**Hand-over after the visit to the body shop, framing line 2**

The customer builds car bodies and wants more welding robots on the same length of line. They need a floor-mounted, seven-axis spot welding robot, delivered with its servo C-gun and with the cables and hoses to the gun already on the arm. It must weld across the body, and also fold up to reach spots near its own foot. We expect 300 a year.

**Arm**
- Payload 110 kg at the tool flange, gun included.
- Reach 2.0 m from the turning axis to the wrist centre.
- Turning range ±160° at the base. Wrist roll ±160° in every cycle with cables and hoses on.
- Speed: base and arm joints 90°/s, wrist joints 150°/s.
- Arm with cables no wider than 700 mm, because robots stand side by side. Complete machine under 1,000 kg.
- 5,000 hours of motion before the joints need overhaul.

**Gun**
- 3.5 kN squeeze, 50 mm opening, 110 mm throat, 9 kA.
- Caps to ISO 5821, 16 × 20.

**Site**
- Sparks, dust and dripping water: IP54.
- 200 V three-phase from their cabinet, 5.5 kVA on average. Cooling water at 4 bar, air at 5 bar.
- Existing steel floor plates: eight M20 holes on rectangles of 400 × 320 and 230 × 385 mm, and two 12 mm dowels on one diagonal, 195 mm from both centre lines.
- Their spare tools fit a 125 mm bolt circle with ten M10 screws and two 10 mm pins.

**Money and maker**
Works cost should stay below $45,000 without the cabinet. The maker is a machine builder with a jobbing foundry. The foundry cannot pour chromium copper, and special tooling has to pay for itself on 300 sets a year.

# The design

**What the stretched arm asks**

The worst case is the arm straight out with 110 kg on the flange. I put the shoulder 320 mm ahead of the turning axis S and 540 mm up. Between shoulder and elbow I need 870 mm, then 235 mm up and 1,020 mm forward to the wrist centre. Reach is 320 + 870 + √(235² + 1,020²) = 2,237 mm.

The seventh joint could be a roll in the lower arm, but then shoulder and elbow stay 870 mm apart. I cut the lower arm in half instead, with a joint E parallel to the shoulder L and elbow U. At 120° of E the two 435 mm links bring the elbow within 435 mm of the shoulder, so the robot can weld near its own foot.

With link weights estimated, L, E and U hold 6,000, 3,950 and 2,600 N m. A balancer would relieve L but not E, and it adds cost. A 35 N m motor through 219:1 gives 7,665 N m, about 6,500 after losses, so L would manage without one, but by only 8% on estimated weights; it needs a larger motor if the weighed links prove heavier. A 28 N m motor gives about 5,200 N m, too little for L and enough for E. U has the same motor at 171:1, where the reducer's 3,400 N m is the limit.

I buy cycloidal reducers whose main bearings also carry the joint. L and E share one size. Its carrier is held by twelve M16 screws on a 156 mm circle. At the 12,200 N m peak each takes 12,200 / 0.078 / 12 = 13 kN. Preloaded to about 130 kN at a friction of 0.15, each holds 19 kN, and three coiled pins stand beside them. At 110°/s the motors of L and E turn at 18.3 × 219 = 4,015 rpm, so I order windings for 4,500.

**Turning without winding up the hoses**

A loop outside the base, 0.4 m from the axis, would need 2.2 m of slack near the floor for 320° of turn. I take everything up the middle. That puts the S motor off the axis, driving a hollow reducer through 20 and 110 teeth. A steel tube with a 98 mm bore carries the 80 mm bundle. The leads lie free for at least 0.55 m, so 180° of turn twists them 327° per metre; I allow 360.

A fixed stop cannot serve a full ±180°, since dog and stop have width. A lever on the base therefore swings 20° each way before it meets a square steel tube. In a crash the tube should fold at about 150 kN over 35 mm, taking 5.2 kJ, and is then replaced. By the estimated weights, the stretched and loaded arm has about 1,900 kg m² about S, half of it from 110 kg at 2.94 m. At 140°/s, which the motor could run, that is 5.7 kJ, and the motor's 7,800 N m add 2.0 over the 15° of the fold: 7.7 in all, too much. I hold S to the 90°/s asked, which makes 2.3 + 2.0 = 4.3 kJ. Its amplifier must be set to trip at 100°/s, where the sum is 4.9.

The S bearings carry about 7,700 N m of weight, 680 from swinging and 6,200 from L at peak. That makes 14,580 against a rating of 16,000, too thin a margin on estimates. The sum must be redone with weighed parts, and larger bearings chosen if it fails.

Motors go on one side of the lower arm and the harness on the other. From the bulkhead on the elbow to the outermost trunk this makes about 605 mm.

**A wrist driven from behind**

Wrist motors at the front would add 3 × 8 kg × 9.81 × 1.02 m = 240 N m to U, and sit where the harness has to roll. I put them above the elbow and run three nested shafts through the forearm: tubes of 40 and 25 mm, and a 12 mm bar. The bar turns at 3,440 rpm. Held only at its ends, 0.84 m apart, it would whirl at about 2,050. Two bronze bushes inside the middle tube cut the longest span to 0.47 m and lift that to about 6,500.

One 1.3 kW motor type serves all three axes. The gun weighs about 87 kg with its centre some 0.7 m from the bend axis B, which makes 600 N m; B gives 780. At B, that would also hold 110 kg centred about 0.5 m beyond the flange.

**Slack for the roll**

The shafts fill the hollow wrist, so the bundle must pass outside. Laid straight along the forearm, it would wind round it at ±160° of roll. A drum of 300 mm round the forearm stores a loop instead: one run lies at the rear ring, the other in a cap that turns with the wrist, 269 mm apart. A 13 mm welding core wants 7.5 × 13 = 98 mm of bend radius. I estimate 99 mm between −180° and +250° of roll, still to be tested. Ties at both ends keep the bends at inlet and outlet still. A corrugated conduit goes on to the gun.

**The gun's closed loop of force and current**

The bought actuator gives 4 kN and 80 mm of stroke. I use 62 mm and keep 18 for worn caps. The electrode axis stands 132 mm ahead of the fixed arm. An aluminium body carries actuator, transformer and arm. The live arm and transformer are isolated by laminate sheets and bushes.

Chromium copper would suit the arm and the moving holder, but our foundry cannot pour it, and milling them from block costs more. They are cast in brass and water-cooled. At 10 kA and half duty the heating current is 7.1 kA, which is 7 A/mm² in the 1,000 mm² foil shunt and 6 in the 30 × 40 copper bus bar.

**Making 300 sets**

Large hollow parts are sand castings, since 300 sets a year share each pattern. Base, head, links and wrist are ductile iron; elbow casing and forearm are aluminium A356, to spare L and E. Seats are machined after casting, so they carry stock, and the walls carry draft. The lower link has a window for its core.

Spur gears are hobbed from 16MnCr5, hardened and ground. Brackets and drum shells are laser-cut and bent or rolled, and the gun bracket is welded from S355 plate and machined afterwards. Only the drum's cap and inlet hood get injection moulds, because their curved walls cannot be bent from sheet. Motors, reducers, bearings, seals, mitre gears, actuator and transformer are bought.

**Putting it together and keeping it running**

Base, S reducer and head come first, then the cable tube from below while the base is on a stand. L, E and U follow: L's reducer is bolted to the head first, while those of E and U come already bolted to the upper link and the elbow casing. Forearm and casing are reamed together for their dowels and stay a pair. The bundle is threaded while the drum still stands forward. The B and T drives and the gun go on next, then the elbow bulkhead and the conduit. Caps pull off their tapers, motor leads unplug, and the welding supply parts at the elbow bulkhead. Each grease room has its own inlet and outlet.

**Check against the brief**

- Payload: missed by 10 kg. The bare arm is rated at 110 kg, but with the harness on at 100; the gun uses 87. Before release the joints must be worked out again for 110 kg with the harness on, and motors or reducers enlarged where they fall short, unless the buyer agrees to 100. The model that follows still has the present motors and reducers.
- Reach: met, 2,237 mm.
- Base turn: met, ±180°; cable life in twist is to be tested.
- Folding: E reaches 120°; access near the foot is to be tested on their car bodies.
- Roll with harness: −180° to +250° by layout; hose and cable life to be tested.
- Speeds: met in moves of under a second, at up to three times the motors' rated power: 90°/s at the base, 110°/s at the slowest arm joint and 175°/s at the slowest wrist joint. Motor heating over a cycle is to be tested.
- Width: met as routed, about 605 mm; how far the trunks bulge in motion is to be tested.
- Mass: not shown yet. An estimated 780 kg of arm plus 87 of gun leaves 133 for the harness, which must still be weighed.
- 5,000 hours: to be tested. I expect 6,000 if the mean torque stays under 4,900 N m at L and E and 2,450 at U; that mean has still to be worked out.
- Squeeze: to be tested. The actuator gives 4 kN, and where its 23 mm tail leaves the adapter the lower electrode then sees 4,000 × 37 / 1,180 = 125 MPa. Plain copper, left soft by bending, yields at about half of that. The elbow is therefore bought chromium-zirconium copper, age-hardened after bending, which bears about 250 MPa but costs more and conducts a little less.
- Opening and throat: met, 62 and 132 mm.
- 9 kA: conductors sized for 10; heating to be tested.
- IP54, 5.5 kVA and cooling with water at 4 bar: to be tested. The motors are wound for 200 V, and an air line runs to the elbow bulkhead. The gun's 90 kVA at 500 V needs a feed of its own, which the buyer must confirm.
- Floor plate: met, eight 22 mm holes on 400 × 320 and 230 × 385 mm, and two 12 mm dowel holes at 195. Tool pattern: met, ten M10 threads and two 10 mm pin holes on 125 mm. Caps: met, 16 × 20.
- Cost: not costed. Before release a priced parts list must be set against $45,000, and patterns and moulds against 300 sets a year. Shared reducers and motors, no balancer, cast brass and rolled sheet serve it.

Still open: with this conduit on, the tool flange may turn only from −135° to +105°; the buyer must say if that will do, or the conduit be lengthened. Roll beyond −180° or +250° bends hoses to about 50 mm radius, so soft limits must bar it. At the forward end of L the trunks bend on about 105 mm, where 16 mm leads want 7.5 × 16 = 120: they need more slack there, or L a nearer limit.

I do not accept the crash tube as it stands: it is untested, and it is the last thing that stops a runaway turn of S. Before release a tube must be crashed with the energy of the stretched, loaded arm at top speed and the S motor still driving. The model that follows still has the untested tube.

design.py (build123d, millimetres) builds the pieces and their assembly, and ends with product, the parts list, where each made piece names the folder of its shop programs. Its other words: bodies: what moves as one, the first standing still; joins: how the copies of a body hold; joints: a tree, each at 0 in the pose drawn; stops: copies that meet at the end of a range; loops: pins that close a linkage; couples: gears, screws, belts and cables; followers: pushed along until they touch; cables: drawn only; order: each copy with the way it comes from, and how far; show: about six seconds of the product at work; stands: false if it is held, hung or bolted down; mounted: what a wall, door or bench holds; pushed: stays until it is moved on; yearly: how many are made in a year; spec: the ratings, loads, sizes and flows of such a product; drives: what moves each axis; tools: tool points with their payload; tolerances: datums, sizes and fits that matter, by piece. Part 1 of 6:

FILE: design.py
"""Seven-axis spot welding robot, 110 kg payload, with welding harness and servo C-gun.

Each link is drawn upright in a frame of its own: x forward, y to the motor side, z up.
"""

from collections import defaultdict, namedtuple
from contextlib import contextmanager
from functools import cache
from math import acos, cos, degrees, hypot, pi, radians, sin, sqrt, tan

from build123d import *


# ---------------------------------------------------------------- axes
L_AT, LINK, ELBOW_RISE, FOREARM, FLANGE_AT = (320, 540), 435, 235, 1020, 200
POSE = {"S": 0, "L": -33, "E": 0, "U": 25, "R": -12, "B": 97, "T": 30}  # forward and downward are positive
TRAVEL = {"S": (-180, 180), "L": (-45, 155), "E": (-45, 120), "U": (-90, 70), "R": (-360, 360), "B": (-125, 125), "T": (-360, 360)}
SPEED = {"S": 90, "L": 110, "E": 110, "U": 130, "R": 175, "B": 175, "T": 255}  # S is held to what its stop can catch
RATIO = {"S": 27, "L": 219, "E": 219, "U": 171, "R": 81, "B": 81, "T": 81}  # of the reducers
O, EYE, ARM_AT = (0, 0), (0, LINK), (0, ELBOW_RISE)

# ---------------------------------------------------------------- shop sizes and standard parts
DRAFT, STOCK, LEAD_IN, PRESS, SNUG, SLIP, DRILL_POINT = 1.5, 3, 0.8, 0.03, 0.02, 0.04, 140  # bearing seats are snug
EDGE_BREAK = 0.3  # of the cut edges that a hand meets; where mill or tumbler breaks them they are drawn square
PITCH = {3: 0.5, 4: 0.7, 5: 0.8, 6: 1, 8: 1.25, 10: 1.5, 12: 1.75, 16: 2, 20: 2.5}
CLEAR = {3: 3.4, 4: 4.5, 5: 5.5, 6: 6.6, 8: 9, 10: 11, 12: 13.5, 16: 17.5, 20: 22}  # ISO 273
HEAD = {3: (5.5, 2.5), 4: (7, 3), 5: (8.5, 4), 6: (10, 5), 8: (13, 6), 10: (16, 8), 12: (18, 10), 16: (24, 14), 20: (30, 17)}  # ISO 4762: head, key
KEY = {12: (4, 4, 1.8), 19: (6, 6, 2.8), 25: (6, 4, 1.8), 35: (10, 8, 3.3), 40: (10, 6, 2.8)}  # DIN 6885 by shaft, low form on tubes: width, height, depth in the hub
KEY_LENGTH, KEY_PLAY = {12: 14, 19: 28, 25: 14, 35: 28, 40: 22}, 0.3
BEARING = {"6001": (12, 28, 8), "6005": (25, 47, 12), "6205": (25, 52, 15), "6008": (40, 68, 15), "6814": (70, 90, 10)}
WASHER = {5: (5.3, 15, 1.2), 8: (8.4, 23, 4), 10: (10.5, 25, 4), 12: (13, 24, 2.5), 20: (21, 37, 3)}  # ISO 7093, DIN 6340, DIN 7349 and ISO 7089
PLAIN_WASHER, DOWEL = (8.4, 16, 1.6), {4: 12, 10: 24, 12: 32}  # ISO 7089; ISO 2338 and ISO 8748, length by diameter
CIRCLIP = {25: (23.9, 1.2, 30), 40: (37.5, 1.75, 46)}  # DIN 471 by shaft: groove, thickness, outside
SHIM, SHIM_T = {12: 16, 25: 32}, 0.5  # outside by shaft
N6, LIP = {16: 15.985, 52: 51.975}, 0.8  # seats of drawn cup bearings; a seal's lip is this much under its shaft
NYLON_NUT, CLINCH = {6: (10, 5.2, 7)}, {6: (8.7, 11, 4), 8: (10.5, 12.7, 5.5)}  # ISO 7040: across flats, hexagon, height; self-clinching nuts: hole, outside, height


def polar(r, angle, at=O):
    return at[0] + r * cos(radians(angle)), at[1] + r * sin(radians(angle))


def circle(d, angles, start=0, at=O):
    """Places on a bolt circle: a number of them evenly spaced, or at the listed angles."""
    angles = [360 * k / angles for k in range(angles)] if isinstance(angles, int) else angles
    return tuple(polar(d / 2, start + a, at) for a in angles)


def clusters(d, *angles):
    """Screws over the three posts of a reducer's carrier."""
    return circle(d, [post + a for post in (0, 120, 240) for a in angles])


def grid(us, vs):
    return tuple((u, v) for u in us for v in vs)


def about(at, places):
    return tuple((at[0] + u, at[1] + v) for u, v in places)


# ---------------------------------------------------------------- motors and reducers
Motor = namedtuple("Motor", "name rating square flange bolts screw pilot shaft nose frame brake length cap bearing kg")
MAIN_MOTOR = Motor("Main motor", "4.4 kW 28 Nm", 180, 18, circle(200, 4, 45), 12, 114.3, 35, 50, 120, 188, 223, 86, "6008", 21)
L_MOTOR = MAIN_MOTOR._replace(name="L motor", rating="5.5 kW 35 Nm", frame=135, brake=198, kg=23)  # a quarter more stack in the same length
WRIST_MOTOR = Motor("Wrist motor", "1.3 kW 8.3 Nm", 128, 12, circle(145, 4, 45), 8, 110, 19, 40, 105, 155, 185, 56, "6005", 8)
MOTOR_SHOULDER, TERMINAL_BOX, POWER_SOCKET, BRAKE_SOCKET = 7, 122, (14, 21), (-24, 53)  # the sockets count from the end of the frame

# Solid reducers: the carrier is bolted through and dowelled to the link that bears the motor; z runs from its face.
# tilt: the moment that the main bearings carry, N m, and twice that in a stop. Stretched out, R bears 1300 and T 600;
# S bears 7700 of weight, 680 from swinging at top speed and 6200 from L's peak torque, 14580 in all.
Inline = namedtuple("Inline", "name rating tilt flange start seat bolts screw body carrier posts post_screw grip reach dowel length hub kg")
ARM_GEAR = Inline("Arm reducer", "4900 Nm at 15 rpm, 6800 at 5 rpm", 11000, 316, 44, 70, circle(292, 16, 11.25), 12, 256, 200, clusters(156, -33, -11, 11, 33), 16, 110, 20, 12, 132, 52, 57)
U_GEAR = Inline("U reducer", "2450 Nm at 15 rpm, 3400 at 5 rpm", 5500, 264, 10, 32, circle(242, 16, 11.25), 10, 212, 176, clusters(146, -27, -9, 9, 27), 12, 72, 28, 12, 92, 52, 26)
B_GEAR = Inline("B reducer", "780 Nm", 2150, 188, 42, 58, circle(170, 20, 9), 8, 148, 112, clusters(88, -30, -10, 10, 30), 8, 50, 10, 10, 62, 20, 8)
# Flanged reducers: the case is bolted to the link before; z runs from its seat.
Flanged = namedtuple("Flanged", "name rating tilt flange thick bolts screw grip pilot back body top carrier output face posts post_screw spigot hub bore bearing port kg")
HEAD_BOLTS = circle(258, (-12, 0, 12, 66, 76, 86, 96, 106, 151, 191, 234, 244, 254, 264, 274, 284, 294, 304))
FLANGE_SCREWS = clusters(86, -28.5, -9.5, 9.5, 28.5) + clusters(55, -17, 17)
# The S main bearings are tapered rollers (C 227 kN, C0 425 kN) whose load centres lie 127 apart: 16000 N m is 126 kN on each, for 7900 hours at 15 rpm
S_GEAR = Flanged("S reducer", "hollow 3100 Nm on tapered roller bearings", 16000, 356, 44, circle(336, 16, 11.25), 12, 32, 310, 45, 310, 62, 280, 314, 77, HEAD_BOLTS, 12, 230, 146, 114, (229, 295, 33), 0, 58)
R_GEAR = Flanged("R reducer", "hollow 780 Nm", 1760, 186, 24, circle(169, 12, 15), 8, 24, 146, 30, 152, 48, 120, 152, 68, circle(136, 12, -24), 8, 70, 56, 28, (105, 135, 14), 12, 11)
T_GEAR = Flanged("T reducer", "410 Nm", 1200, 150, 32, circle(136, 12, 15), 6, 24, 120, 28, 150, 32, 104, 104, 34, FLANGE_SCREWS, 8, 31.5, 20, 0, (86, 112, 13), 20.5, 6)
GREASE_PLUG, REDUCER_SEAL = 10, 7

# ---------------------------------------------------------------- base
FOOT, FOOT_WAIST, FOOT_TOP, FOOT_RELIEF, DATUM_EDGE = 225, 210, 30, 8, 230
ANCHORS = grid((-200, 200), (-160, 160)) + grid((-115, 115), (-192.5, 192.5))
DOWELS, ANCHOR_SEAT, ANCHOR_LENGTH = ((195, -195), (-195, 195)), FOOT_TOP - 3, 50
ANCHOR_DEPTH = ANCHOR_LENGTH - ANCHOR_SEAT - WASHER[20][2]  # in the steel floor plate of the site
CONE_FOOT, CONE_TOP, BASE_TOP, BASE_WALL = 196, 183, 183, 16
BOX_BACK, BOX_HALF, BOX_TOP, BOX_STEP = -373, 141, 218, (-215, 168)
PANEL, PANEL_AT, PANEL_T, SHEET_T, GASKET_T, GASKET_SQUEEZED = (272, 204), (0, 112), 4, 3, 2, 1.6
PANEL_SCREWS = about(PANEL_AT, grid((-128, 0, 128), (-93, 93)) + grid((-128, 128), (7,)))
MOTOR_SOCKET, ENCODER_SOCKET = ((59, 106), (90, 52)), ((76, 48), (46, 26))
ROUND_SOCKETS = {32: ((-39, 170), (-85, 170)), 48: ((-87, 62),)}  # gun motor, user wiring; welding supply
CONTACTS = {  # diameter and places
    MOTOR_SOCKET: ((5, grid(range(-36, 0, 11), (-16.5, -5.5, 5.5, 16.5))), (2.5, grid((8, 15, 22), range(-15, 16, 10))), (1.6, grid((31, 37), range(-18, 19, 6)))),  # 60, 16 and 10 A
    ENCODER_SOCKET: ((1, grid([3.2 * (k - 5.5) for k in range(12)], (-7.5, -2.5, 2.5, 7.5))),),
    32: ((2, circle(6.5, 4)), (1, circle(13.5, 8, 22.5) + circle(20, 12))),  # 14 and 5 A
    48: ((8, circle(22, 3, 90)),),  # 150 A
}
AIR_PORT, HOSE_GLAND, GLAND_HOLES, HOSE_D = (61, 153), (-22, 57), circle(20, 4, 45), 12  # the water hoses pass through the box without a joint
BLANKS, BLANK_T = {"Large": ((-70, 120), (60, 42)), "Small": ((96, 157), (34, 34))}, 2  # over the openings for optional sockets
EARTH_STUD, EARTH_X, EARTH_AT, TERMINAL_END = (-18, 118), -290, (-106, 150), (11, 0, 18)
TIE_PLATE, TIE_SCREWS, TIE_SLOT = ((94, 30, 3), (-338, 118)), grid((-342, -302), (118,)), ((4, 14, 2), [(-378, 118)])  # the site's cables are tied to it
STOP_PIVOT, STOP_LEVER, STOP_SWING = (-340, 0), (155, 28, 30), 20  # the lever swings aside, so that S meets a buffer 1.6 degrees past its range both ways
SHOULDER_SCREW, SHOULDER_THREAD = (20, 30.2), (16, 22)
# A buffer is a square tube that bears the drive's peak (44 kN) unharmed. In a crash it folds at 150 kN over 35 mm, and is then renewed:
# the stretched arm, at top speed and with its full load, comes to rest less than 17 degrees past its range
STOP_BUFFER, STOP_BUFFER_WALL, STOP_BUFFER_LENGTH, STOP_BUFFER_ARM, STOP_BUFFER_SCREW = (30, 30, 6), 3.6, 55, 105, 44
STOP_BUFFERS = [Pos(*STOP_PIVOT, BOX_TOP) * Rot(0, 0, side * STOP_SWING) * Pos(STOP_BUFFER_ARM, side * STOP_LEVER[1] / 2) * Rot(0, 0, side * 90) for side in (-1, 1)]
STOP_BUFFER_SCREWS = [tuple((place * Pos(STOP_BUFFER_SCREW, 0)).position)[:2] for place in STOP_BUFFERS]
CHEEK_FACE, CHEEK_BACK = (24, -40), 132
CUP_R, CUP_FLOOR, S_INLET, S_INLET_Y = 161, (118, 130), (0, 138), -184  # the grease room under the S reducer
WATER_PORTS, WATER_SCREWS = grid((-178, -217), (92, 131)), grid((-333, -305), (-100,))
UNION_HOLE, NUT_T, NIPPLE = 17, 6, 38
FLOOR_D, FLOOR_T, FLOOR_SEAT, FLOOR_SCREWS = 396, 2, FOOT_RELIEF + 2, circle(376, 8, 22.5)
HOLDER_PEGS = ((-23.25, 14), (23.25, 2))  # of the AA cell's holder on the board
FLOOR_CLAMPS, FLOOR_DRAINS = grid((-120,), (-46, 46)), circle(120, 4)  # the clamps keep the twist of S off the sockets
BOARD, BOARD_AT, BOARD_HOLES, BOARD_T, STANDOFF = (66, 56), (-70, 120), grid((-28, 28), (-23, 23)), 1.6, 12

# ---------------------------------------------------------------- turning head
DECK, PLATE_R, PLATE_TOP, BOLT_SEAT = BASE_TOP + S_GEAR.face, 238, 292, 302
SHOULDER_R, DISH_R, DISH_FLOOR, HEAD_SIDE, COLUMN_R = 172, 158, 18, 100, 110
RIM_Y, MOTOR_Y, CARRIER_Y = -76, 35, -10  # the same at L and E
MODULE, BACKLASH = 2, 0.12
S_TEETH, S_MOTOR_ANGLE, S_MOTOR_Z, S_MESH = (20, 110), 171, 437, (DECK + 6, DECK + 23)
S_MOTOR_AT = polar(MODULE * sum(S_TEETH) / 2, S_MOTOR_ANGLE)
GEAR_ROOM_TOP = DECK + 30  # over the centre gear
S_NEEDLE, S_NEEDLE_TOP = (45, 52, 16), DECK + 63  # bears the pinion next to its teeth
PEDESTAL = MAIN_MOTOR.square + 4
S_OUTLET, S_PLUG_Y, S_PASSAGE = (S_MOTOR_AT[0], 340), S_MOTOR_AT[1] - PEDESTAL / 2, polar(95, 150)  # grease rises through reducer, mesh and passage
TUBE_D, TUBE_BORE, TUBE_ENDS, TUBE_SEAL = 105, 98, (108, 328), (110, 130, 12)  # it stands proud of the well's floor
TUBE_FIT, TUBE_WAIST, TUBE_TRACK = (DECK + 26, BOLT_SEAT + 3), 108.6, 129  # its seat in the head; the waist clears the seal's lip
GROMMET_BORE, GROMMET_RIM, GROMMET_DEPTH = 94, (109, 4), 14  # keeps the tube's edge off the harness
BUNDLE_D, WELL_R, WELL_DRAIN = 80, 64, (0, BOLT_SEAT + 9)  # all leads and hoses rise as one round bundle
BOOT, BOOT_BORE, BOOT_NECK = (3, 18, 14), 103, BUNDLE_D + 3  # wall, skirt and neck: stretched by 2% onto the tube, and clear of the bundle
TRUNK_TIES, TRUNK_X, TRUNK_Z = (60, 78), 31, (504, 554)  # where the two trunks are strapped to the sleeve guard, their first hold on the head
STOP_DOG, STOP_DOG_R, STOP_DOG_END = (210, 0), 25, BOX_TOP + 3  # cast on the head: 80 MPa at the drive's peak, 270 while a buffer folds
RIM_BLOCKS, RIM_BLOCK_Y, RIM_BLOCK, RIM_SCREWS = grid((-105, 105), (299,)), 227, (34, 74, 8), grid((0,), (-21, 21))
SLEEVE_SCREWS = grid((100, 124), (456,))
HEAD_CLAMP, HEAD_MOUNTS = (-40, -181), circle(410, (48, 140, 220, 324))
EYE_PLUGS = circle(240, (100, 280))  # drains on the motor side, outside the lip seal
# Grease goes in behind each of the L, E and U reducers, passes discs, cranks and bearings, and leaves the room at the motor's shaft
# by a drilling to the rim, between the carrier's screws and dowels: way, level, place and depth
GREASE_OUTLET = {"L": ("+Z", L_AT[1] + SHOULDER_R - 6, (L_AT[0] + 23, 2), 117), "E": ("-X", -166, (1, 17), 115), "U": ("-X", -140, (-52, 20), 90)}

# ---------------------------------------------------------------- lower arm
EYE_R, ELBOW_R, LOWER_WAIST, UPPER_WAIST = 168, 140, (-6000, 210), (250, 800)  # radii of the front and rear edges; hollow if positive
LINK_Y, BACK_Y, LINK_BEVEL = CARRIER_Y - ARM_GEAR.seat, -183, 34
U_MOTOR_Y, U_CARRIER_Y, U_RIM_Y = -25, -70, -98
U_LINK_Y = U_CARRIER_Y - U_GEAR.seat
LINK_GRIP, U_GRIP = 70, 44
WINDOW_AT, WINDOW, LINK_COVER, LINK_COVER_T = (36, LINK / 2), (110, 70), (150, 130), 8
LINK_COVER_SCREWS = grid((-50, 50), (-52, 52))
LINK_PLUGS = ((70, 30), (-70, -30))  # the lower one is the grease inlet
UPPER_CLAMP = (-35, LINK - 60)
EYE_FACE, BUFFER_X, BUFFER_AT, BUFFER_T = 25, 114, (-58, 180), 18
LUG_Y, LUG_HEEL = -46, ((30, 225, 8), (30, 195, 5), (99, 207, 3))  # just past their forward ranges, E's buffer lands on the lug, and its heel on the head
LUG_AT, WAIST_ROOM_Y = (58, LINK / 2), LINK_Y - 16  # the lug's middle, and the back of the wall under it
DOG_THREADS, MARK_THREADS, ELBOW_PAD = ((106, 160), (78, 184)), grid((-24, -4), (LINK / 2,)), (-76, 280)
CLAMP, CLAMP_SCREWS, HARNESS_D = (88, 32, 66), grid((-35, 35), (0,)), 50

# ---------------------------------------------------------------- elbow casing and forearm
CASING_BACK, CASING_FRONT, CASING_HALF, CASING_TOP, CASING_PARTING = 75, 215, 141, ELBOW_RISE + 191, -40
CASING_MOUNTS, BULKHEAD_SCREWS, CASING_CLAMP = grid((99, 199), (-50, 50)), grid((110, 160), (200, 255)), (122, 277)
# A shelf over the U motor braces the gear box on the far side of the disc: the neck bears 40 MPa when S swings at its peak torque
SHELF_Z, SHELF_TOE, SHELF_TIP, COVE_R = (96, 126), -84, 124, 6
CASING_PLUGS, GEAR_ROOM_PLUGS = circle(232, (180, 270)), ((176, 190), (112, 240))  # drains at U; grease inlet and vent
SPIGOT, FOREARM_BOLTS, FOREARM_FLANGE, FOREARM_END, FOREARM_BORE = 170, circle(200, 12, 15), (262, 231), 664, 112
FOREARM_BACK, SPIGOT_PLAY, PAD_Z, FOREARM_DOWELS, FRONT_WALL = CASING_FRONT - 6, 0.2, 82, circle(200, 2), 29
R_SEAL, R_ROOM, R_INLET, R_INLET_Z = (40, 62, 8), (614, 116), (623, 0), 80  # a wall keeps the grease at the R reducer
PAD_M8, PAD_M5, PAD_M6 = grid((246, 338), (12.5, 45)), grid((262, 322), (27.5,)), grid((292,), (12.5, 45))
# First stages of the wrist drives: teeth, the motor's bearing from the forearm line, where the teeth start and end, shaft and bore
Stage = namedtuple("Stage", "pinion wheel angle start end shaft bore")
STAGE = {"R": Stage(44, 66, 90, 165, 183, 40, 28), "B": Stage(30, 46, 196, 137, 152, 25, 14), "T": Stage(38, 38, -16, 112, 127, 12, 0)}
MOTOR_AT = {axis: polar(MODULE * (s.pinion + s.wheel) / 2, s.angle, ARM_AT) for axis, s in STAGE.items()}
HUB_START = {"R": STAGE["R"].start, "B": 129, "T": 102}
HUB_END = {"R": FOREARM_BACK, "B": HUB_START["R"] - 1, "T": HUB_START["B"] - SHIM_T}  # the B shaft is located at its front bearing alone
INNER_BEARING = {"R": "6205", "B": "6001"}  # seat and shoulder of the 6205 lie outside the R wheel's keyway
SHAFT_ENDS = {"R": (181.2, FOREARM_END - 2), "B": (138, FOREARM - 38), "T": (HUB_START["T"], FOREARM - 14)}
KEYS_AT = {"R": (196, 648), "B": (FOREARM - 47,), "T": (FOREARM - 24,)}
# The wheels are warmed and pressed on, so much tight. The fits of B and T carry 170 and 140 N m against peaks of 30 and 16; their pins only secure them.
WHEEL_FIT = {"R": 2 * PRESS, "B": PRESS, "T": PRESS}
DRIVE_PIN = {"B": (157.5, 6, 12), "T": (107, 4, 26)}  # place, diameter, length
NEEDLE, THRUST = (12, 16, 10), (12, 21, 5)
STEADY, STEADY_DEPTH = (12, 15, 20), 195
NEEDLE_SEAT = (N6[NEEDLE[1]], SHAFT_ENDS["B"][1] - NEEDLE[2], SHAFT_ENDS["B"][1])

# ---------------------------------------------------------------- wrist
WRIST_BACK, WRIST_FLANGE, NECK_R, THROAT_R, KNUCKLE_R, WRIST_NOSE = FOREARM_END + R_GEAR.face - FOREARM, (162, 38), 50, 38, 44, 38
B_CARRIER_Y, B_RING_Y, B_COVER_Y = -62, -80, -140
B_SEAT_Y, CASE_Y, CASE_R, CASE_FLOOR, COVER_T = B_CARRIER_Y - B_GEAR.start, (47, 90), 60, 62, 6
CROSS_TEETH, CROSS_MESH = 42, (68, 80)
CROSS_AT = (MODULE * CROSS_TEETH, 0)
CASE_AT = (CROSS_AT[0] / 2, 0)
COVER_SCREWS = circle(106, (90, 150, 210, 270)) + circle(106, (-90, -30, 30, 90), at=CROSS_AT)
GUIDE_SCREWS = COVER_SCREWS[5:]
NECK_VENT, CASE_VENT, T_INLET = (-180, 0), (CASE_AT[0], 76), (119, 0)  # grease ports, closed by sealed set screws
Mitre = namedtuple("Mitre", "teeth width front back hub bore screw screw_at")
B_MITRE, T_MITRE = Mitre(28, 8, 24, 55, 40, 25, 6, 47.5), Mitre(20, 8, 14, 33, 22, 12, 4, 27.5)
B_INPUT_KEY = 25
CARTRIDGE, CARTRIDGE_TOP, CARTRIDGE_SCREWS, END_CAP = (46, 70), 64, circle(56, 4, 45), (62, 7)
CARTRIDGE_STEP = (65, CASE_Y[0] + 4)  # leaves the gear case a wall toward the fork
CARTRIDGE_COLLAR = (73, CASE_FLOOR + 0.5)  # the 6814 is pressed up to it; the outer ring floats in the housing, as the reducer locates B
B_SEAL, B_SEAL_TOP = (CARTRIDGE_STEP[0], 85, 7), CASE_FLOOR - BEARING["6814"][2]  # closes the gear case under the 6814; its lip runs on the cartridge's neck
FLANGE_D, FLANGE_T, FLANGE_RECESS, FLANGE_GRIP = 145, 16, (31.5, 6), 7
TOOL_THREADS, TOOL_PINS = circle(125, (0, 30, 60, 120, 150, 180, 210, 240, 300, 330)), circle(125, 2, 90)
NOSE_R, NOSE_END = 77, FLANGE_AT - FLANGE_T - T_GEAR.face

# ---------------------------------------------------------------- welding harness
DRUM_R, DRUM_T, DRUM_ENDS, DRUM_RING_T, FRONT_RING_BORE = 150, 1.5, (CASING_FRONT + 4, 522), 12, 283
DRUM_RINGS, DRUM_RING_SCREWS, DRUM_SCREWS = (FOREARM_FLANGE[1], 476), circle(244, 4), (8, 60, 135, 172)
DRUM_SEAM, INLET_ANGLE, INLET_X, INLET = -62, 36, 290, (80, 64)
SLEEVE_D, TRIM_T, TRIM_LIP = 46, 2, 4  # the bundle is sleeved through the drum, and each edge that it passes has a trim
STRAP, STRAP_ANGLES, STRAP_SCREWS = (14, 2), (-13, 13), grid((0,), (-36, 36))  # lined saddles hold the sleeves at the drum's inlet and on the stay
CAP_R, CAP_ENDS, CAP_WALL, SPOUT = 155, (505, 566), 3, (62, 28)
CAP_COVE, CAP_ROUND = 0.5 * CAP_WALL, 1.5 * CAP_WALL  # inside and outside of the corners where walls of cap and hood meet
CONDUIT_D, CONDUIT_BORE, CONDUIT_PITCH, CONDUIT_ANGLE = 67, 56, 7, 21  # NW 56
SLIDE_BAND, INSERT = (2, 15), (5, 6, 8)  # the cap runs on a band round the drum's end; its threaded inserts
# The bundle is tied to two mounts on the rear ring and two in the cap, so that its bends at inlet and spout stay still
TIE_MOUNT, TIE_MOUNT_FLOOR, TIE_MOUNT_SLOT = (18, 16, 12), 3, ((9, 6), (0, 7.5))
LOOP_TIE_R, LOOP_TIE_ANGLES, CAP_BOSS_END = 120, (-30, -43), CAP_ENDS[1] - 12
LOOP_TIES, LOOP_SEATS = circle(2 * LOOP_TIE_R, LOOP_TIE_ANGLES), {"arm": ("+X", DRUM_RINGS[0] + DRUM_RING_T), "wrist": ("-X", CAP_BOSS_END)}
# The bundle's middle in the drum: x, radius and angle
INLET_BEND, SPOUT_BEND = ((276, 164, INLET_ANGLE), (302, 133, 32), (303, 104, 13), (285, 115, -14)), ((527, 122, -5), (558, 135, 7))
REAR_RUN, FRONT_RUN = ((275, 122, -80), (270, 124, -120), (270, 123, -160)), ((538, 125, -155), (539, 128, -115), (532, 124, -75))
BIGHT = ((283, 121, -200), (333, 124, -234), (400, 124, -245), (470, 117, -235), (524, 118, -195))
# Round the gun motor's cable: three welding cores on the outside of the bight, four hoses on its inside, and the thermostat's lead between two of these
DRUM_LANES, THERMOSTAT_LANE = circle(30, 7, -120), polar(20, 163)
CARRIER_T, CARRIER_BEND, CARRIER_R, SADDLE_X, SADDLE_HEIGHT, SADDLE_SCREWS, CAP_SCREWS = 6, 12, 101, -345, 38, grid((0,), (-46, 46)), grid((135,), (-44, 44))
CONDUIT_R, CONDUITS = CARRIER_R + SADDLE_HEIGHT, {"wrist": (27, 900, 150), "gun": (31, 520, -90)}  # ribs, radius and direction of the curve
HOOD_HALF, RIVET_HOLE, HOOD_RIVETS = 56, 4.2, grid((INLET_X - 28, INLET_X + 28), (-18.5, 18.5))  # along the drum, and degrees from the inlet
BULKHEAD_X = 38
PLUG_X, PLUG_LENGTH = BULKHEAD_X + SHEET_T + 5, {32: 80, 48: 100}
BULKHEAD_SOCKETS, BULKHEAD_UNIONS = {48: (225, 232), 32: (232, 316)}, grid((203, 240), (104, 142))
USER_SOCKET, AIR_OUTLET = (190, 286), (250, 182)
SHELL_X, SHELL_LENGTH = BULKHEAD_X - NUT_T, {32: 56, 48: 72}  # sealed backshells, whose glands grip the cables
REAR_STUD, SIDE_STUD = (205, 180), (135, 228)  # earth: from the welding outlet, and on to the drum
STAY_SCREWS, STAY_BENDS, STAY_SADDLE, STAY_TURN = CASING_MOUNTS[::2], ((30, 30), (142, -50)), (186, -110), -28  # the stay carries the welding trunk behind the bulkhead
GUARD_AT, GUARD_D, GUARD_POST = CASING_MOUNTS[1], 70, 60  # a disc on a post keeps the welding trunk off the hoses

# ---------------------------------------------------------------- gun; z is 0 at the tool flange
THICK_PLATE, THIN_PLATE, BRACKET_FOOT, BRACKET_HALF, BRACKET_BACK, WEB_Y = 20, 12, -118, 85, -125, 66
SKIM = 1  # milled off the faces of both weldments after welding
BRACKET_T, YOKE_T = THICK_PLATE - SKIM, 15 - SKIM
YOKE_Z, YOKE_PINS, YOKE_TAB = BRACKET_FOOT - BRACKET_T, grid((0,), (-42, 42)), (40, 9)
YOKE_SCREWS, TAIL_SCREWS = grid((-28, 28), (-22, 22)), grid((-108,), (-20, 20))
GUN_X, GUN_STROKE, BODY_HALF, BODY_TOP, GUIDE_END, ROD_D = 128, 62, 62, -455, -592, 36
GUN_AT = (GUN_X, 0)
HANGER_HALF, HANGER_END, HANGER_BOLTS, HANGER_PINS = 48, -536, grid((-33, 33), (-437, -518)), grid((-27, 27), (-474,))
KEEPER_SCREWS = grid((-11, 11), (0,))
RATING_PLATE, RATING_T, RATING_AT, RATING_SCREWS = (24, 66, 2), 1, (-28, -298), grid((-8, 8), (-29, 29))
ACTUATOR_SCREWS = grid((-50, 50), (-50, 50))
TRANSFORMER, TRANSFORMER_BOLTS, INSULATOR_T = (-152, -45, 50, -545, -268), grid((-68,), (-396, -526)), 2
ARM_BOLTS, ARM_HALF, ARM_TOP, ARM_FRONT, FORK_HALF = ((-68, -804), (-68, -898), (-26, -902)), 20, -776, -4, 36
BUSH_BORE, BUSH_D, BUSH_COLLAR = 12.2, 16, 28  # insulating bushes round the bolts of arm and transformer
BARREL_Z, BARREL_END, BARREL_BORE, BARREL_FLOOR, ARM_CLAMP = -1008, 44, 40, -22, grid((-4, 24), (-1050,))
BUS_T, BUS_X, BUS_FOOT = 40, (-202, -172), (-808, -780)  # 1200 mm2
BUS_BOLTS, BUS_SCREWS = grid((sum(BUS_X) / 2,), (-570, -596)), grid((-126, -145), (-10, 10))
HOLDER_TOP, HOLDER_END, HOLDER_HALF, ROD_END, HOLDER_CLAMP = -648, -775, 25, -700, grid((166,), (-668, -698))
SHANK_END, ELBOW_TUBE, ELBOW_BEND, ELBOW_START, ELBOW_TAIL = -858, (24, 8), 36, 26, (23, 91)
CAP_D, CAP_LENGTH, CAP_SOCKET, CAP_DEPTH, CAP_STEM, TAPER = 16, 20, 12, 9.5, 8, 1 / 10  # ISO 5821 cap 16 x 20 on its ISO 1089 taper
ELBOW_END = SHANK_END - 2 * CAP_LENGTH - GUN_STROKE
ARM_PORTS, ARM_PORT_X, HOLDER_PORTS = grid((0,), (-845, -877)), -106, ((GUN_X, -714), (GUN_X, -742))
TRANSFORMER_PORTS = grid((38,), (-465, -515)) + grid((32,), (-622, -660)) + tuple((y, z) for z in (-282, -304) for y in (14, -14))
# Water comes from the rectifier to the arm's feed gallery, goes to each cap through an inner tube, and comes back round it to the return gallery
FEED_X, RETURN_X, CHAMBER_END, INNER_TUBE, TUBE_SEAT = -90, -47, -58, (6, 4), 5.8
# The adapter seals in two unslit bores behind the clamp, each with a lead-in; its O-rings pass the slit barrel without touching
SEAL_BORE, SEAL_END, PILOT_BORE, PILOT_END, CHAMBER_D = 28, -36, 14, -74, 24
NARROW_GALLERY = (-935, 11)  # from here up, between the bolts, the return gallery is no wider than this
SUPPLY_PORTS, RECTIFIER_PORTS, RECTIFIER_HALF = grid((FEED_X, RETURN_X), (-950,)), grid((-138, -110), (-640,)), 44
SHUNT_END, SHUNT_SCREWS = (52, 56, 18), grid((-13, 13), (0,))  # 1000 mm2 of foils
SHUNT_SEATS = {"gun": ("+X", -76, (0, -686)), "electrode": ("-X", 54, (0, HOLDER_TOP - 25))}  # the shunt arches between them, and rolls with the stroke
CAP_WEAR = 18  # the actuator's spare stroke, for dressed caps and the arm's spring


# ---------------------------------------------------------------- features
# A feature looks along a way such as "+Y". Its level is a coordinate on that axis; places are (y, z), (x, z) or (x, y).
WAYS = {"+X": (1, 0, 0), "-X": (-1, 0, 0), "+Y": (0, 1, 0), "-Y": (0, -1, 0), "+Z": (0, 0, 1), "-Z": (0, 0, -1)}
CUT, KEEP = Mode.SUBTRACT, Mode.INTERSECT
Flat = namedtuple("Flat", "way level places size band stock", defaults=(0, 9))  # an open face; band: the width that has stock, if not all
Pocket = namedtuple("Pocket", "way level places size depth band fit", defaults=(0, False))  # size: a diameter, or width, height and corner radius
Holes = namedtuple("Holes", "way level places d depth thread thread_depth ream", defaults=(0, 0, False))
Sink = namedtuple("Sink", "way level places d height")  # a counterbore or spot face, down to its level
LeadIn = namedtuple("LeadIn", "way level places d")  # the chamfer at the far end of a through bore
Slit = namedtuple("Slit", "way level width start end d")  # the track of a saw or side cutter


def sign(way):
    return 1 if way[0] == "+" else -1


def point(way, level, at=O):
    return Vector({"X": (level, *at), "Y": (at[0], level, at[1]), "Z": (*at, level)}[way[1]])


def plane(way, level=0, at=O):
    return Plane(point(way, level, at), (0, 1, 0) if way[1] == "X" else (1, 0, 0), WAYS[way])


def tapped(way, level, places, m, depth, through=False):
    depth += 2 * PITCH[m] * through
    return Holes(way, level, places, m - PITCH[m], depth + 2 * PITCH[m], m, depth)


def reamed(way, level, places, d, depth=0):
    """Holes for dowels; without a depth, for half of one."""
    return Holes(way, level, places, d, depth or DOWEL[d] / 2 + 1, ream=True)


def outline(*corners):
    """A polygon; a third number rounds that corner."""
    with BuildSketch() as sketch:
        with BuildLine():
            Polyline([c[:2] for c in corners], close=True)
        make_face()
        for u, v, r in (c for c in corners if len(c) > 2):
            fillet(sketch.vertices().sort_by_distance((u, v, 0))[0], r)
    return sketch.face()


def mirrored(*corners):
    """The corners, and back along their mirror image in the first axis."""
    return (*corners, *((c[0], -c[1], *c[2:]) for c in reversed(corners) if c[1]))


def pad(size, at=O):
    """A circle, a slot or a rectangle with round corners."""
    w, h, r = (*size, 0)[:3] if isinstance(size, tuple) else (size, size, size / 2)
    with BuildSketch() as sketch:
        with Locations(at):
            if w == h == 2 * r:
                Circle(r)
            elif min(w, h) == 2 * r:
                SlotOverall(max(w, h), 2 * r, rotation=90 * (h > w))
            elif r:
                RectangleRounded(w, h, r)
            else:
                Rectangle(w, h)
    return sketch.face()


def prism(way, start, end, sketch, draft=0):
    """A sketch drawn out along the way, from one level to another."""
    sketch = sketch.mirror(Plane.XZ) if way in ("-X", "+Y", "-Z") else sketch
    sketch = sketch if sketch.normal_at().Z > 0 else -sketch
    with BuildPart() as part:
        extrude(sketch, abs(end - start), taper=draft)
        if draft and part.solid().center().Z < 0:
            mirror(about=Plane.XY, mode=Mode.REPLACE)
    return plane(way, start) * part.solid()


def drafted(axis, low, parting, high, sketch, draft=DRAFT, edge=0):
    """A sketch drawn out both ways from a mould's parting, with its far edges rounded."""
    with BuildPart() as part:
        add([prism("+" + axis, parting, high, sketch, draft), prism("-" + axis, parting, low, sketch, draft)])
        if edge:
            ends = part.faces().sort_by(getattr(Axis, axis))
            fillet(ends[0].edges() + ends[-1].edges(), edge)
    return part.solid()


def with_draft(body, axis, pull):
    """A turned shape whose axis lies in the parting, with draft on both its ends."""
    box, across = body.bounding_box(), "XYZ".replace(pull, "")
    size = tuple(getattr(box.size, a) + 40 * (a != axis) for a in across)
    return body & drafted(pull, -250, 0, 250, pad(size, tuple(getattr(box.center(), a) for a in across)), 1.1)


def turned(axis, *profile, at=O):
    """A profile of (radius, level) revolved about an axis."""
    with BuildPart() as part:
        revolve(Plane.XZ * outline(*profile), Axis.Z)
    return plane("+" + axis, 0, at) * part.solid()


def rod(axis, d, start, end, at=O, bore=0):
    body = Solid.make_cylinder(d / 2, abs(end - start), plane("+" + axis, min(start, end), at))
    return body - rod(axis, bore, start, end, at) if bore else body


def rods(axis, d, start, end, places):
    return [rod(axis, d, start, end, at) for at in places]


def slab(x0, x1, y0, y1, z0, z1):
    return Solid.make_box(abs(x1 - x0), abs(y1 - y0), abs(z1 - z0), Plane((min(x0, x1), min(y0, y1), min(z0, z1))))


def hexagon(across, start, end):
    return prism("+Z", start, end, outline(*circle(across / cos(pi / 6), 6)))


def rim_of(faces):
    """The edges round a patch of faces."""
    found = [e for f in faces for e in f.edges()]
    return [e for e in found if sum(e.is_same(other) for other in found) == 1]


def bend_length(t, angle=90, r=0):
    """Flat length of a bend whose inside radius is r, or else the thickness."""
    return radians(abs(angle)) * (r + 0.43 * t if r else 1.38 * t)


def pierced(sketch, *holes):
    """A flat with holes, each (size, places)."""
    with BuildSketch() as flat:
        add(sketch)
        for size, places in holes:
            with Locations(*places):
                add(pad(size), mode=CUT)
    return flat.face()


def bend_axis(t, u, angle, r):
    return Vector(u, 0, t + (r or t) if angle > 0 else -(r or t))


def last_leg(t, *bends, r=0):
    """Where the flat lies beyond these bends."""
    place = Location()
    for u, angle in bends:
        hinge = bend_axis(t, u, angle, r)
        place = place * Pos(hinge) * Rot(0, -angle, 0) * Pos(-hinge) * Pos(-bend_length(t, angle, r), 0, 0)
    return place


def folded(flat, t, *bends, r=0):
    """A flat bent along lines of constant u; each bend is (u where it starts, degrees upward)."""
    strip = lambda a, b: (flat & pad((b - a, 2000), ((a + b) / 2, 0))).faces()
    start, solids = -1000, []
    for k, (u, angle) in enumerate((*bends, (1000, 0))):
        place = last_leg(t, *bends[:k], r=r)
        solids += [place * prism("+Z", 0, t, leg) for leg in strip(start, u)]
        start = u + bend_length(t, angle, r)
        for box in (zone.bounding_box() for zone in strip(u, start)) if angle else ():
            section = plane("+X", u) * pad((box.size.Y, t), (box.center().Y, t / 2))
            solids.append(place * Solid.revolve(section, abs(angle), Axis(bend_axis(t, u, angle, r), (0, -angle, 0))))
    return solids


def tooth_half_angle(teeth, r, backlash):
    pitch = MODULE * teeth / 2
    involute = lambda at: tan(a := acos(min(pitch * cos(radians(20)) / at, 1))) - a
    return degrees((pi * MODULE / 2 - backlash) / (2 * pitch) + involute(pitch) - involute(r))


def tip_radius(teeth):
    return MODULE * (teeth / 2 + 1)


def tooth_gaps(teeth, start, end):
    """The spaces of a spur gear that has a tooth on +x."""
    root, tip, pitch = MODULE * (teeth / 2 - 1.25), tip_radius(teeth) + 0.2, 360 / teeth
    low = max(MODULE * teeth / 2 * cos(radians(20)), root + 0.2)
    spot = lambda r, side: polar(r, side * (pitch / 2 - tooth_half_angle(teeth, r, BACKLASH)))
    with BuildSketch() as gap:
        with BuildLine():
            for side in (-1, 1):
                ThreePointArc(spot(low, side), spot((low + tip) / 2, side), spot(tip, side))
            Polyline(spot(low, -1), spot(root, -1), spot(root, 1), spot(low, 1))
            Polyline(spot(tip, -1), (tip + 1, 0), spot(tip, 1))
        make_face()
    space = prism("+Z", start, end, gap.face())
    return [Rot(0, 0, (k + 0.5) * pitch) * space for k in range(teeth)]


def keyway(bore, start, end):
    width, _, depth = KEY[bore]
    return slab(0, bore / 2 + depth, -width / 2, width / 2, start, end)


def key(shaft, at, length=0):
    """A parallel key as it lies in a shaft along z, on the +x side."""
    width, height, depth = KEY[shaft]
    top = shaft / 2 + depth - KEY_PLAY
    return prism("+X", top - height, top, pad((width, length or KEY_LENGTH[shaft], width / 2), (0, at)))


def cutter(cut):
    """What a machined feature takes away at one place: z is 0 at its level and points out of the metal."""
    if isinstance(cut, Flat):
        return prism("+Z", 0, cut.stock, pad(cut.size))
    if isinstance(cut, Sink):
        return rod("Z", cut.d, 0, cut.height)
    if isinstance(cut, LeadIn):
        return turned("Z", (0, -2 * LEAD_IN), (cut.d / 2 - LEAD_IN, -2 * LEAD_IN), (cut.d / 2 + LEAD_IN, 0), (0, 0))
    if isinstance(cut, Pocket) and cut.fit:
        r = cut.size / 2
        return turned("Z", (0, -cut.depth), (r, -cut.depth), (r, -LEAD_IN), (r + LEAD_IN, 0), (0, 0))
    if isinstance(cut, Pocket):
        return prism("+Z", -cut.depth, 0, pad(cut.size))
    r = cut.d / 2
    mouth = [(r, -cut.thread_depth), (cut.thread / 2, -cut.thread_depth), (cut.thread / 2, 0)] if cut.thread else [(r, 0)]
    return turned("Z", (0, -cut.depth - r / tan(radians(DRILL_POINT / 2))), (r, -cut.depth), *mouth, (0, 0))


def machine(cuts):
    """Takes the machined features out of the piece that is being built."""
    tools = []
    for cut in cuts:
        if isinstance(cut, Slit):
            (u0, v0), (u1, v1) = cut.start, cut.end
            track = pad((abs(u1 - u0) + cut.d, abs(v1 - v0) + cut.d, cut.d / 2), ((u0 + u1) / 2, (v0 + v1) / 2))
            tools.append(prism(cut.way, cut.level, cut.level + sign(cut.way) * cut.width, track))
        else:
            tool = cutter(cut)
            tools += [plane(cut.way, cut.level, at) * tool for at in cut.places]
    add(tools, mode=CUT)


def motor_seat(m, way, level, at, depth, band=0):
    return [Pocket(way, level, [at], m.pilot, depth, band, True), motor_threads(m, way, level, at)]


def motor_threads(m, way, level, at):
    return tapped(way, level, about(at, m.bolts), m.screw, 1.5 * m.screw + 3)


def inline_motor_seat(level, carrier, at):
    """The pilot is bored from the reducer's side, in one set-up with the carrier's."""
    d = MAIN_MOTOR.pilot
    return [Pocket("-Y", carrier, [at], d, level - carrier + 1, 5, True), LeadIn("+Y", level, [at], d), motor_threads(MAIN_MOTOR, "+Y", level, at)]


def carrier_dowels(g):
    return circle(2 * hypot(*g.posts[0]), 3, 60)


def carrier_seat(g, rim, level, at):
    """Room for a solid reducer's case, and the pilot, threads and dowel holes for its carrier."""
    return [Pocket("-Y", rim, [at], g.flange + 5, level - g.start + 2 - rim, 4),
            Pocket("-Y", level - 8, [at], g.carrier + 14, 1.5, 14),
            Pocket("-Y", level - 6.5, [at], g.carrier, 6.5, (g.carrier - MAIN_MOTOR.pilot) / 2 + 6, True),
            tapped("-Y", level, about(at, g.posts), g.post_screw, g.reach + 2 * PITCH[g.post_screw]),
            reamed("-Y", level, about(at, carrier_dowels(g)), g.dowel)]


def case_seat(g, level, grip, at):
    """Face, pilot and bolt ring for a solid reducer's case, and the grease ports behind it."""
    return [Pocket("+Y", level + STOCK, [at], g.flange + 26, STOCK, 48),
            Pocket("+Y", level, [at], g.body, g.length - g.seat + 2, 6, True),
            Sink("-Y", level - grip, about(at, g.bolts), 20, level - grip - BACK_Y + STOCK),
            Holes("-Y", level - grip, about(at, g.bolts), CLEAR[g.screw], grip + 1),
            tapped("-Y", BACK_Y, about(at, LINK_PLUGS), GREASE_PLUG, 15, True)]

def grease_outlet(axis):
    way, level, at, depth = GREASE_OUTLET[axis]
    return tapped(way, level, [at], GREASE_PLUG, 15)._replace(depth=depth)


def carrier_room(g, rim, level, at):
    """The cored hollow round a solid reducer on its motor side, with its prints."""
    floor = level - 6
    step = [(g.body / 2 + 5, level - g.start + 4), (g.body / 2 + 3, floor, 3)] if g.start > 20 else []
    bore = MAIN_MOTOR.pilot / 2 - STOCK
    return turned("Y", (0, rim - 35), (g.flange / 2 - 1.5, rim - 35), (g.flange / 2, rim - STOCK), (g.flange / 2 - 1, level - g.start + 4), *step,
                  (g.carrier / 2 + 6, floor), (g.carrier / 2 + 5, level - 8), (g.carrier / 2 - 3, level - 8), (g.carrier / 2 - 4, level - STOCK),
                  (bore, level - STOCK), (bore - 2, level + 80), (0, level + 80), at=at)


def case_room(g, level, at):
    """The cored hollow behind a solid reducer, with its print."""
    return turned("Y", (0, level + 35), (g.body / 2 - 4, level + 35), (g.body / 2 - 2.5, level + STOCK), (g.body / 2 - 5, BACK_Y + 15, 3), (0, BACK_Y + 15), at=at)


# ---------------------------------------------------------------- base
@cache
def base_skin():
    corner = [(FOOT_WAIST, 85, 40), (FOOT, 118, 30), (FOOT, 188, 25), (188, FOOT, 25), (98, FOOT, 30), (65, FOOT_WAIST, 40)]
    foot = outline(*mirrored(*corner, *((-x, y, r) for x, y, r in reversed(corner[2:]))))
    back = BOX_BACK - 20
    with BuildPart() as box:
        add(prism("+Z", FOOT_RELIEF, BOX_TOP, outline(*mirrored((-60, BOX_HALF), (back, BOX_HALF))), 1.1))
        add(prism("+Y", -150, 150, outline((BOX_STEP[0] - 3, 230), (*BOX_STEP, 10), (0, BOX_STEP[1]), (0, 230))), mode=CUT)
        fillet([e for e in box.edges() if e.center().Z > BOX_STEP[1] - 1 and back + 9 < e.center().X < -70], 4)
        split(bisect_by=Plane.YZ.offset(BOX_BACK))
    with BuildPart() as brace:
        for z, reach, width in ((FOOT_TOP - 2, 226, 32), (BASE_TOP - 14, 204, 24)):
            with BuildSketch(Plane.XY.offset(z)):
                add(pad((50, width, 6), (reach - 25, 0)))
        loft()
        fillet(brace.faces().sort_by(Axis.Z)[-1].edges(), 4)
    with BuildPart() as part:
        add(prism("+Z", FOOT_RELIEF, FOOT_TOP, foot, 2))
        fillet(part.faces().sort_by(Axis.Z)[-1].edges(), 3)
        add(turned("Z", (0, FOOT_RELIEF), (CONE_FOOT + 8, FOOT_RELIEF), (CONE_FOOT + 8, FOOT_TOP - 0.5), (CONE_FOOT, FOOT_TOP + 1, 6),
                   (CONE_TOP, BASE_TOP + STOCK), (0, BASE_TOP + STOCK)))
        add(box.part)
        with PolarLocations(0, 4, 45):
            add(brace.part)
        soles = prism("-Z", FOOT_RELIEF, -STOCK, foot, 2)
        add([soles & prism("-Z", FOOT_RELIEF, -STOCK, pad((170, 140, 15), at), 5) for at in grid((-170, 170), (-190, 190))])
        add(drafted("Z", 1, FOOT_RELIEF, FOOT_TOP - 4, pad((24, 50, 3), (DATUM_EDGE + STOCK - 12, 150)), 2))  # reference edges
        add(drafted("Z", 1, FOOT_RELIEF, FOOT_TOP - 4, pad((50, 24, 3), (-150, 12 - STOCK - DATUM_EDGE)), 2))
        face = [tuple((STOP_BUFFERS[1] * Pos(STOP_BUFFER_LENGTH, v)).position)[:2] for v in CHEEK_FACE]
        for side in (-1, 1):  # cheeks behind the stop's buffers
            cheek = outline(*((x, side * y, 4) for x, y in face), *((x, side * CHEEK_BACK, 4) for x, _ in reversed(face)))
            add(prism("+Z", BOX_TOP, BOX_TOP + STOP_BUFFER[1], cheek, 1.1))
    return part.solid()


@cache
def base_room():
    """The cored hollow of cone and connector box, and the grease room over it"""
    seat, half, neck, (under, floor) = S_GEAR.pilot / 2 - STOCK, BOX_HALF - 21, TUBE_SEAL[0] / 2 + 5, CUP_FLOOR
    with BuildPart() as tunnel:
        add(prism("+Y", -half, half, outline((BOX_BACK - 20, 28), (0, 28), (0, 142), (BOX_STEP[0] - 14, 150, 20), (BOX_STEP[0] - 18, 197, 14), (BOX_BACK - 20, 197))))
        fillet([e for e in tunnel.edges() if abs(e.center().Y) > 1 and BOX_BACK - 19 < e.center().X < -1], 8)
    with BuildPart() as part:
        add(turned("Z", (0, -9), (CONE_FOOT - BASE_WALL - 3, -9), (CONE_FOOT - BASE_WALL - 2, FOOT_RELIEF), (CONE_TOP - BASE_WALL + 4, under, 8), (0, under)))
        add(tunnel.part)
        add(turned("Z", (neck, under - 6), (neck + 20, under - 6), (neck + 26, under), (CUP_R + 13, under, 10), (CUP_R + 13, BASE_TOP), (neck, BASE_TOP)), mode=CUT)
        add(turned("Z", (0, floor + STOCK), (neck + 16, floor + STOCK), (neck + 19, floor), (CUP_R, floor, 3), (CUP_R, 145, 4), (seat, 152, 5), (seat - 1, BASE_TOP + 9), (0, BASE_TOP + 9)))
        add(prism("+X", EARTH_X, EARTH_X + 22, pad((44, 24, 12), (EARTH_AT[0] - 10, EARTH_AT[1]))), mode=CUT)  # boss for the earth screw
    return part.solid()


BASE_CUTS = [
    Pocket("-Z", -STOCK, grid((-160, 160), (-176, 176)), (160, 124, 10), STOCK),
    Pocket("-Z", 0, [(DATUM_EDGE + 11, 150)], (22, 80, 10), FOOT_TOP + 1),
    Pocket("-Z", 0, [(-150, -DATUM_EDGE - 11)], (80, 22, 10), FOOT_TOP + 1),
    Pocket("-Z", 0, [O], FLOOR_D + 4, FLOOR_SEAT, 26),
    tapped("-Z", FLOOR_SEAT, FLOOR_SCREWS, 6, 10),
    Holes("-Z", 0, ANCHORS, CLEAR[20], FOOT_TOP + 1),
    Holes("-Z", 0, DOWELS, 12, FOOT_TOP + 3, ream=True),
    Pocket("+Z", BASE_TOP + STOCK, [O], 2 * CONE_TOP + 6, STOCK, 42),
    Pocket("+Z", BASE_TOP, [O], S_GEAR.pilot, 38, 5, True),
    Pocket("+Z", CUP_FLOOR[1] + STOCK, [O], TUBE_SEAL[1] + 30, STOCK - 0.5, 22),
    Pocket("+Z", CUP_FLOOR[1] + 0.5, [O], TUBE_SEAL[1], TUBE_SEAL[2] + 0.5, 7, True),
    Pocket("+Z", BASE_TOP, [(0, S_INLET_Y - 11)], (100, 22, 10), BASE_TOP - S_INLET[1] + 11, 7),
    tapped("-Y", S_INLET_Y, [S_INLET], GREASE_PLUG, 12)._replace(depth=-S_INLET_Y - CUP_R + 1),
    tapped("+Z", BASE_TOP, S_GEAR.bolts, S_GEAR.screw, 22),
    Sink("+Z", ANCHOR_SEAT, ANCHORS, 38, 6),
    tapped("-X", BOX_BACK, PANEL_SCREWS, 6, 16),
    tapped("-X", EARTH_X, [EARTH_AT], 6, 12),
    tapped("+Z", BOX_TOP, WATER_SCREWS + TIE_SCREWS, 6, 15),
    tapped("+Z", BOX_TOP, [STOP_PIVOT], SHOULDER_THREAD[0], 21, True),
    tapped("+Z", BOX_TOP, STOP_BUFFER_SCREWS, 8, 15.5),
]


def make_base():
    with BuildPart() as part:
        add(base_skin())
        add(base_room(), mode=CUT)
        machine(BASE_CUTS)
    return part.part


# ---------------------------------------------------------------- turning head
def motor_pad(at, start, level):
    with BuildPart() as part:
        add(prism("+Y", start, level + STOCK, pad((MAIN_MOTOR.square + 18, MAIN_MOTOR.square + 18, 24), at), 12))
    return part.solid()


@cache
def head_skin():
    with BuildSketch() as side:
        with BuildLine():
            chin, nape = polar(SHOULDER_R, -38, L_AT), polar(SHOULDER_R, 190, L_AT)
            ThreePointArc(chin, polar(SHOULDER_R, 70, L_AT), nape)
            Polyline(nape, (-45, 409), (-45, DECK + 8), (215, DECK + 8))
            TangentArc(chin, (215, DECK + 8), tangent=polar(1, -128))
        make_face()
        fillet(side.vertices().filter_by_position(Axis.X, -50, 220), 12)
    with BuildPart() as shoulder:
        add(drafted("Y", RIM_Y - STOCK, 0, HEAD_SIDE + 9, side.face()))
        add(prism("+Z", 200, 800, outline((-99, HEAD_SIDE), (228, HEAD_SIDE, 200), (520, 16), (520, 150), (-99, 150))), mode=CUT)  # the rim falls toward the front
        fillet(rim_of(shoulder.faces().filter_by(lambda f: f.normal_at().Y > 0.5)), 6)
        add(turned("Y", (0, DISH_FLOOR), (DISH_R - 6, DISH_FLOOR, 10), (DISH_R, 130), (0, 130), at=L_AT), mode=CUT)
        add(motor_pad(L_AT, DISH_FLOOR - 1, MOTOR_Y))
    with BuildPart() as column:
        add(rod("Z", 2 * COLUMN_R, DECK + 8, 520))
        add(Rot(DRAFT, 0, 0) * prism("+Y", -150, 150, outline((-150, 250), (150, 250), (150, 505), (-150, 349))), mode=KEEP)
        fillet(column.faces().sort_by(Axis.Z)[-1].edges(), 8)
    x0, x1, y0, y1 = S_MOTOR_AT[0] - PEDESTAL / 2 - 2, S_MOTOR_AT[0] + PEDESTAL / 2, S_PLUG_Y, S_PLUG_Y + PEDESTAL
    with BuildPart() as pedestal:
        add(drafted("Y", y0, 0, y1, outline((x0, DECK + 8), (x1, DECK + 8), (x1, S_MOTOR_Z + 5.5), (x0, S_MOTOR_Z + 5.5))))
        fillet([e for e in pedestal.edges() if e.bounding_box().size.Z > 100 and abs(e.center().Y) > 9], 16)
    with BuildPart() as part:
        add(with_draft(turned("Z", (0, DECK + 0.5), (PLATE_R, DECK + 0.5), (PLATE_R, PLATE_TOP, 6), (18, PLATE_TOP + 24), (0, PLATE_TOP + 24)), "Z", "Y"))
        add(with_draft(rod("Z", S_GEAR.output + 6, DECK - 6, PLATE_TOP), "Z", "Y"))
        add([shoulder.part, column.part, pedestal.part])
        dog = turned("Z", (0, STOP_DOG_END - STOCK), (STOP_DOG_R, STOP_DOG_END - STOCK), (STOP_DOG_R, DECK - 3, 6), (STOP_DOG_R + 2.5, DECK + 2), (0, DECK + 6), at=STOP_DOG)
        add(with_draft(dog, "Z", "Y"))
        lug = pad((RIM_BLOCK[0] + 8, RIM_BLOCK[1] + 2, RIM_BLOCK[0] / 2 + 4), (0, 4))
        for at in RIM_BLOCKS:
            add([prism(way, sign(way) * 204, sign(way) * RIM_BLOCK_Y, Pos(*at) * lug, 4) for way in ("+Y", "-Y")])
        add(prism("+Y", 90, 175, pad((16, 150, 8), (158, 345)), DRAFT) & prism("+X", 140, 180, outline((80, 280), (172, 280), (172, 290), (80, 362))))  # rib
        add(prism("+Y", RIM_Y - 9, -15, outline((160, 312, 14), (262, 312, 14), (318, 356, 8), (222, 378, 60), (160, 440, 10)), 3), mode=CUT)  # lightening pocket
        with Locations((272, 150, 340)):
            Sphere(68, mode=CUT)  # scoop for the L motor's plug
    return part.solid()


@cache
def head_rooms():
    """Cored hollows: the well that the harness rises in, the S motor's shaft way, the gear room and the L reducer's room"""
    with BuildPart() as well:
        add(prism("+Z", BOLT_SEAT + 3, 560, outline((-36, -56, 25), (60, -62, 200), (143, -52, 16), (143, 62, 16), (60, 84, 100), (-36, 80, 25))))
        fillet(well.faces().sort_by(Axis.Z)[0].edges(), 3)
        add(turned("Z", (0, BOLT_SEAT + 3), (WELL_R, BOLT_SEAT + 3, 3), (WELL_R, 362, 20), (30, 404), (0, 404)))
        add(drafted("Y", 4, 30, 58, outline((100, 314), (240, 314, 14), (300, 352, 10), (218, 376, 60), (160, 436, 12), (100, 436)), edge=6))  # under the shoulder
    r, room = MAIN_MOTOR.pilot / 2 - STOCK, S_GEAR.spigot / 2 - STOCK
    way = turned("Z", (0, BOLT_SEAT + 3), (r + 18, BOLT_SEAT + 3, 8), (r + 18, S_MOTOR_Z - 36, 8), (r, S_MOTOR_Z - 20), (r, S_MOTOR_Z + 12), (0, S_MOTOR_Z + 12), at=S_MOTOR_AT)
    way -= rod("Z", S_NEEDLE[1] + 16, BOLT_SEAT, S_NEEDLE_TOP, S_MOTOR_AT, S_NEEDLE[1] - 8)
    way -= turned("Z", (0, BOLT_SEAT), (WELL_R + 13, BOLT_SEAT), (WELL_R + 13, 370, 30), (43, 412), (0, 412))
    tube, hub = TUBE_D / 2 - STOCK, TUBE_FIT[0] - STOCK
    gears = turned("Z", (0, DECK - 14), (room, DECK - 14), (room, GEAR_ROOM_TOP, 3), (tube + 14, GEAR_ROOM_TOP), (tube + 13, hub), (tube, hub), (tube, BOLT_SEAT + 9), (0, BOLT_SEAT + 9))
    return [well.solid(), way, gears, carrier_room(ARM_GEAR, RIM_Y, CARRIER_Y, L_AT)]


HEAD_CUTS = [
    Pocket("-Z", STOP_DOG_END - 6, [STOP_DOG], 2 * STOP_DOG_R + 6, 6),
    Pocket("-Z", DECK - 6, [O], S_GEAR.output + 14, 6, 54),
    Pocket("-Z", DECK, [O], S_GEAR.spigot, 26, 4, True),
    Pocket("-Z", TUBE_FIT[0] - STOCK, [O], TUBE_D + 30, STOCK, 20),
    Pocket("-Z", TUBE_FIT[0], [O], TUBE_D, 24, 5, True),
    Pocket("-Z", DECK, [S_MOTOR_AT], 48, 48),
    Holes("-Z", GEAR_ROOM_TOP, [S_PASSAGE], 12, 16),
    Holes("-Y", -COLUMN_R, [WELL_DRAIN], 10, COLUMN_R - WELL_R + 2),
    Holes("-Z", DECK, HEAD_BOLTS, CLEAR[S_GEAR.post_screw], 46),
    tapped("-Z", DECK + 2, HEAD_MOUNTS, 10, 36, True),
    Pocket("+Z", S_MOTOR_Z + 6, [S_MOTOR_AT], (196, 196, 10), 6, 64),
    *motor_seat(MAIN_MOTOR, "+Z", S_MOTOR_Z, S_MOTOR_AT, 26, 4),
    Pocket("+Z", S_NEEDLE_TOP, [S_MOTOR_AT], N6[S_NEEDLE[1]], S_NEEDLE[2], 0, True),
    Sink("+Z", BOLT_SEAT, HEAD_BOLTS, 21, 8),
    Pocket("+Z", PLATE_TOP + 12, [HEAD_CLAMP], (44, 94, 10), 13),
    tapped("+Z", PLATE_TOP - 1, about(HEAD_CLAMP, [p[::-1] for p in CLAMP_SCREWS]), 8, 15),
    Pocket("-Y", RIM_Y - STOCK, [L_AT], 2 * SHOULDER_R + 8, STOCK, 20),
    *carrier_seat(ARM_GEAR, RIM_Y, CARRIER_Y, L_AT),
    Pocket("+Y", MOTOR_Y + STOCK, [L_AT], (200, 200, 20), STOCK, 66),
    *inline_motor_seat(MOTOR_Y, CARRIER_Y, L_AT),
    tapped("+Y", DISH_FLOOR, about(L_AT, EYE_PLUGS), GREASE_PLUG, 35, True),
    Sink(*grease_outlet("L")[:3], 21, 8), grease_outlet("L"),
    tapped("+Y", HEAD_SIDE, SLEEVE_SCREWS, 6, 15),
    tapped("-Y", S_PLUG_Y, [S_OUTLET], GREASE_PLUG, 20, True),
    *(tapped(way, sign(way) * RIM_BLOCK_Y, [p for at in RIM_BLOCKS for p in about(at, RIM_SCREWS)], 8, 23, True) for way in ("+Y", "-Y")),
]


def make_turning_head():
    with BuildPart() as part:
        add(head_skin())
        add(head_rooms(), mode=CUT)
        machine(HEAD_CUTS)
    return part.part


# ---------------------------------------------------------------- lower arm
def link_outline(r0, r1, waists):
    """Two eyes a link's length apart, joined by tangent arcs."""
    with BuildSketch() as sketch:
        with BuildLine():
            edges = []
            for side, waist in zip((1, -1), waists):
                z = (LINK ** 2 + (waist + r0) ** 2 - (waist + r1) ** 2) / (2 * LINK)
                centre, eye = Vector(side * (waist + r0) * sqrt(1 - (z / (waist + r0)) ** 2), z), Vector(EYE)
                edges.append(RadiusArc(centre * (r0 / (waist + r0)), eye + (centre - eye) * (r1 / (waist + r1)), side * waist))
            ThreePointArc(edges[0] @ 0, (0, -r0), edges[1] @ 0)
            ThreePointArc(edges[0] @ 1, (0, LINK + r1), edges[1] @ 1)
        make_face()
    return sketch.face()
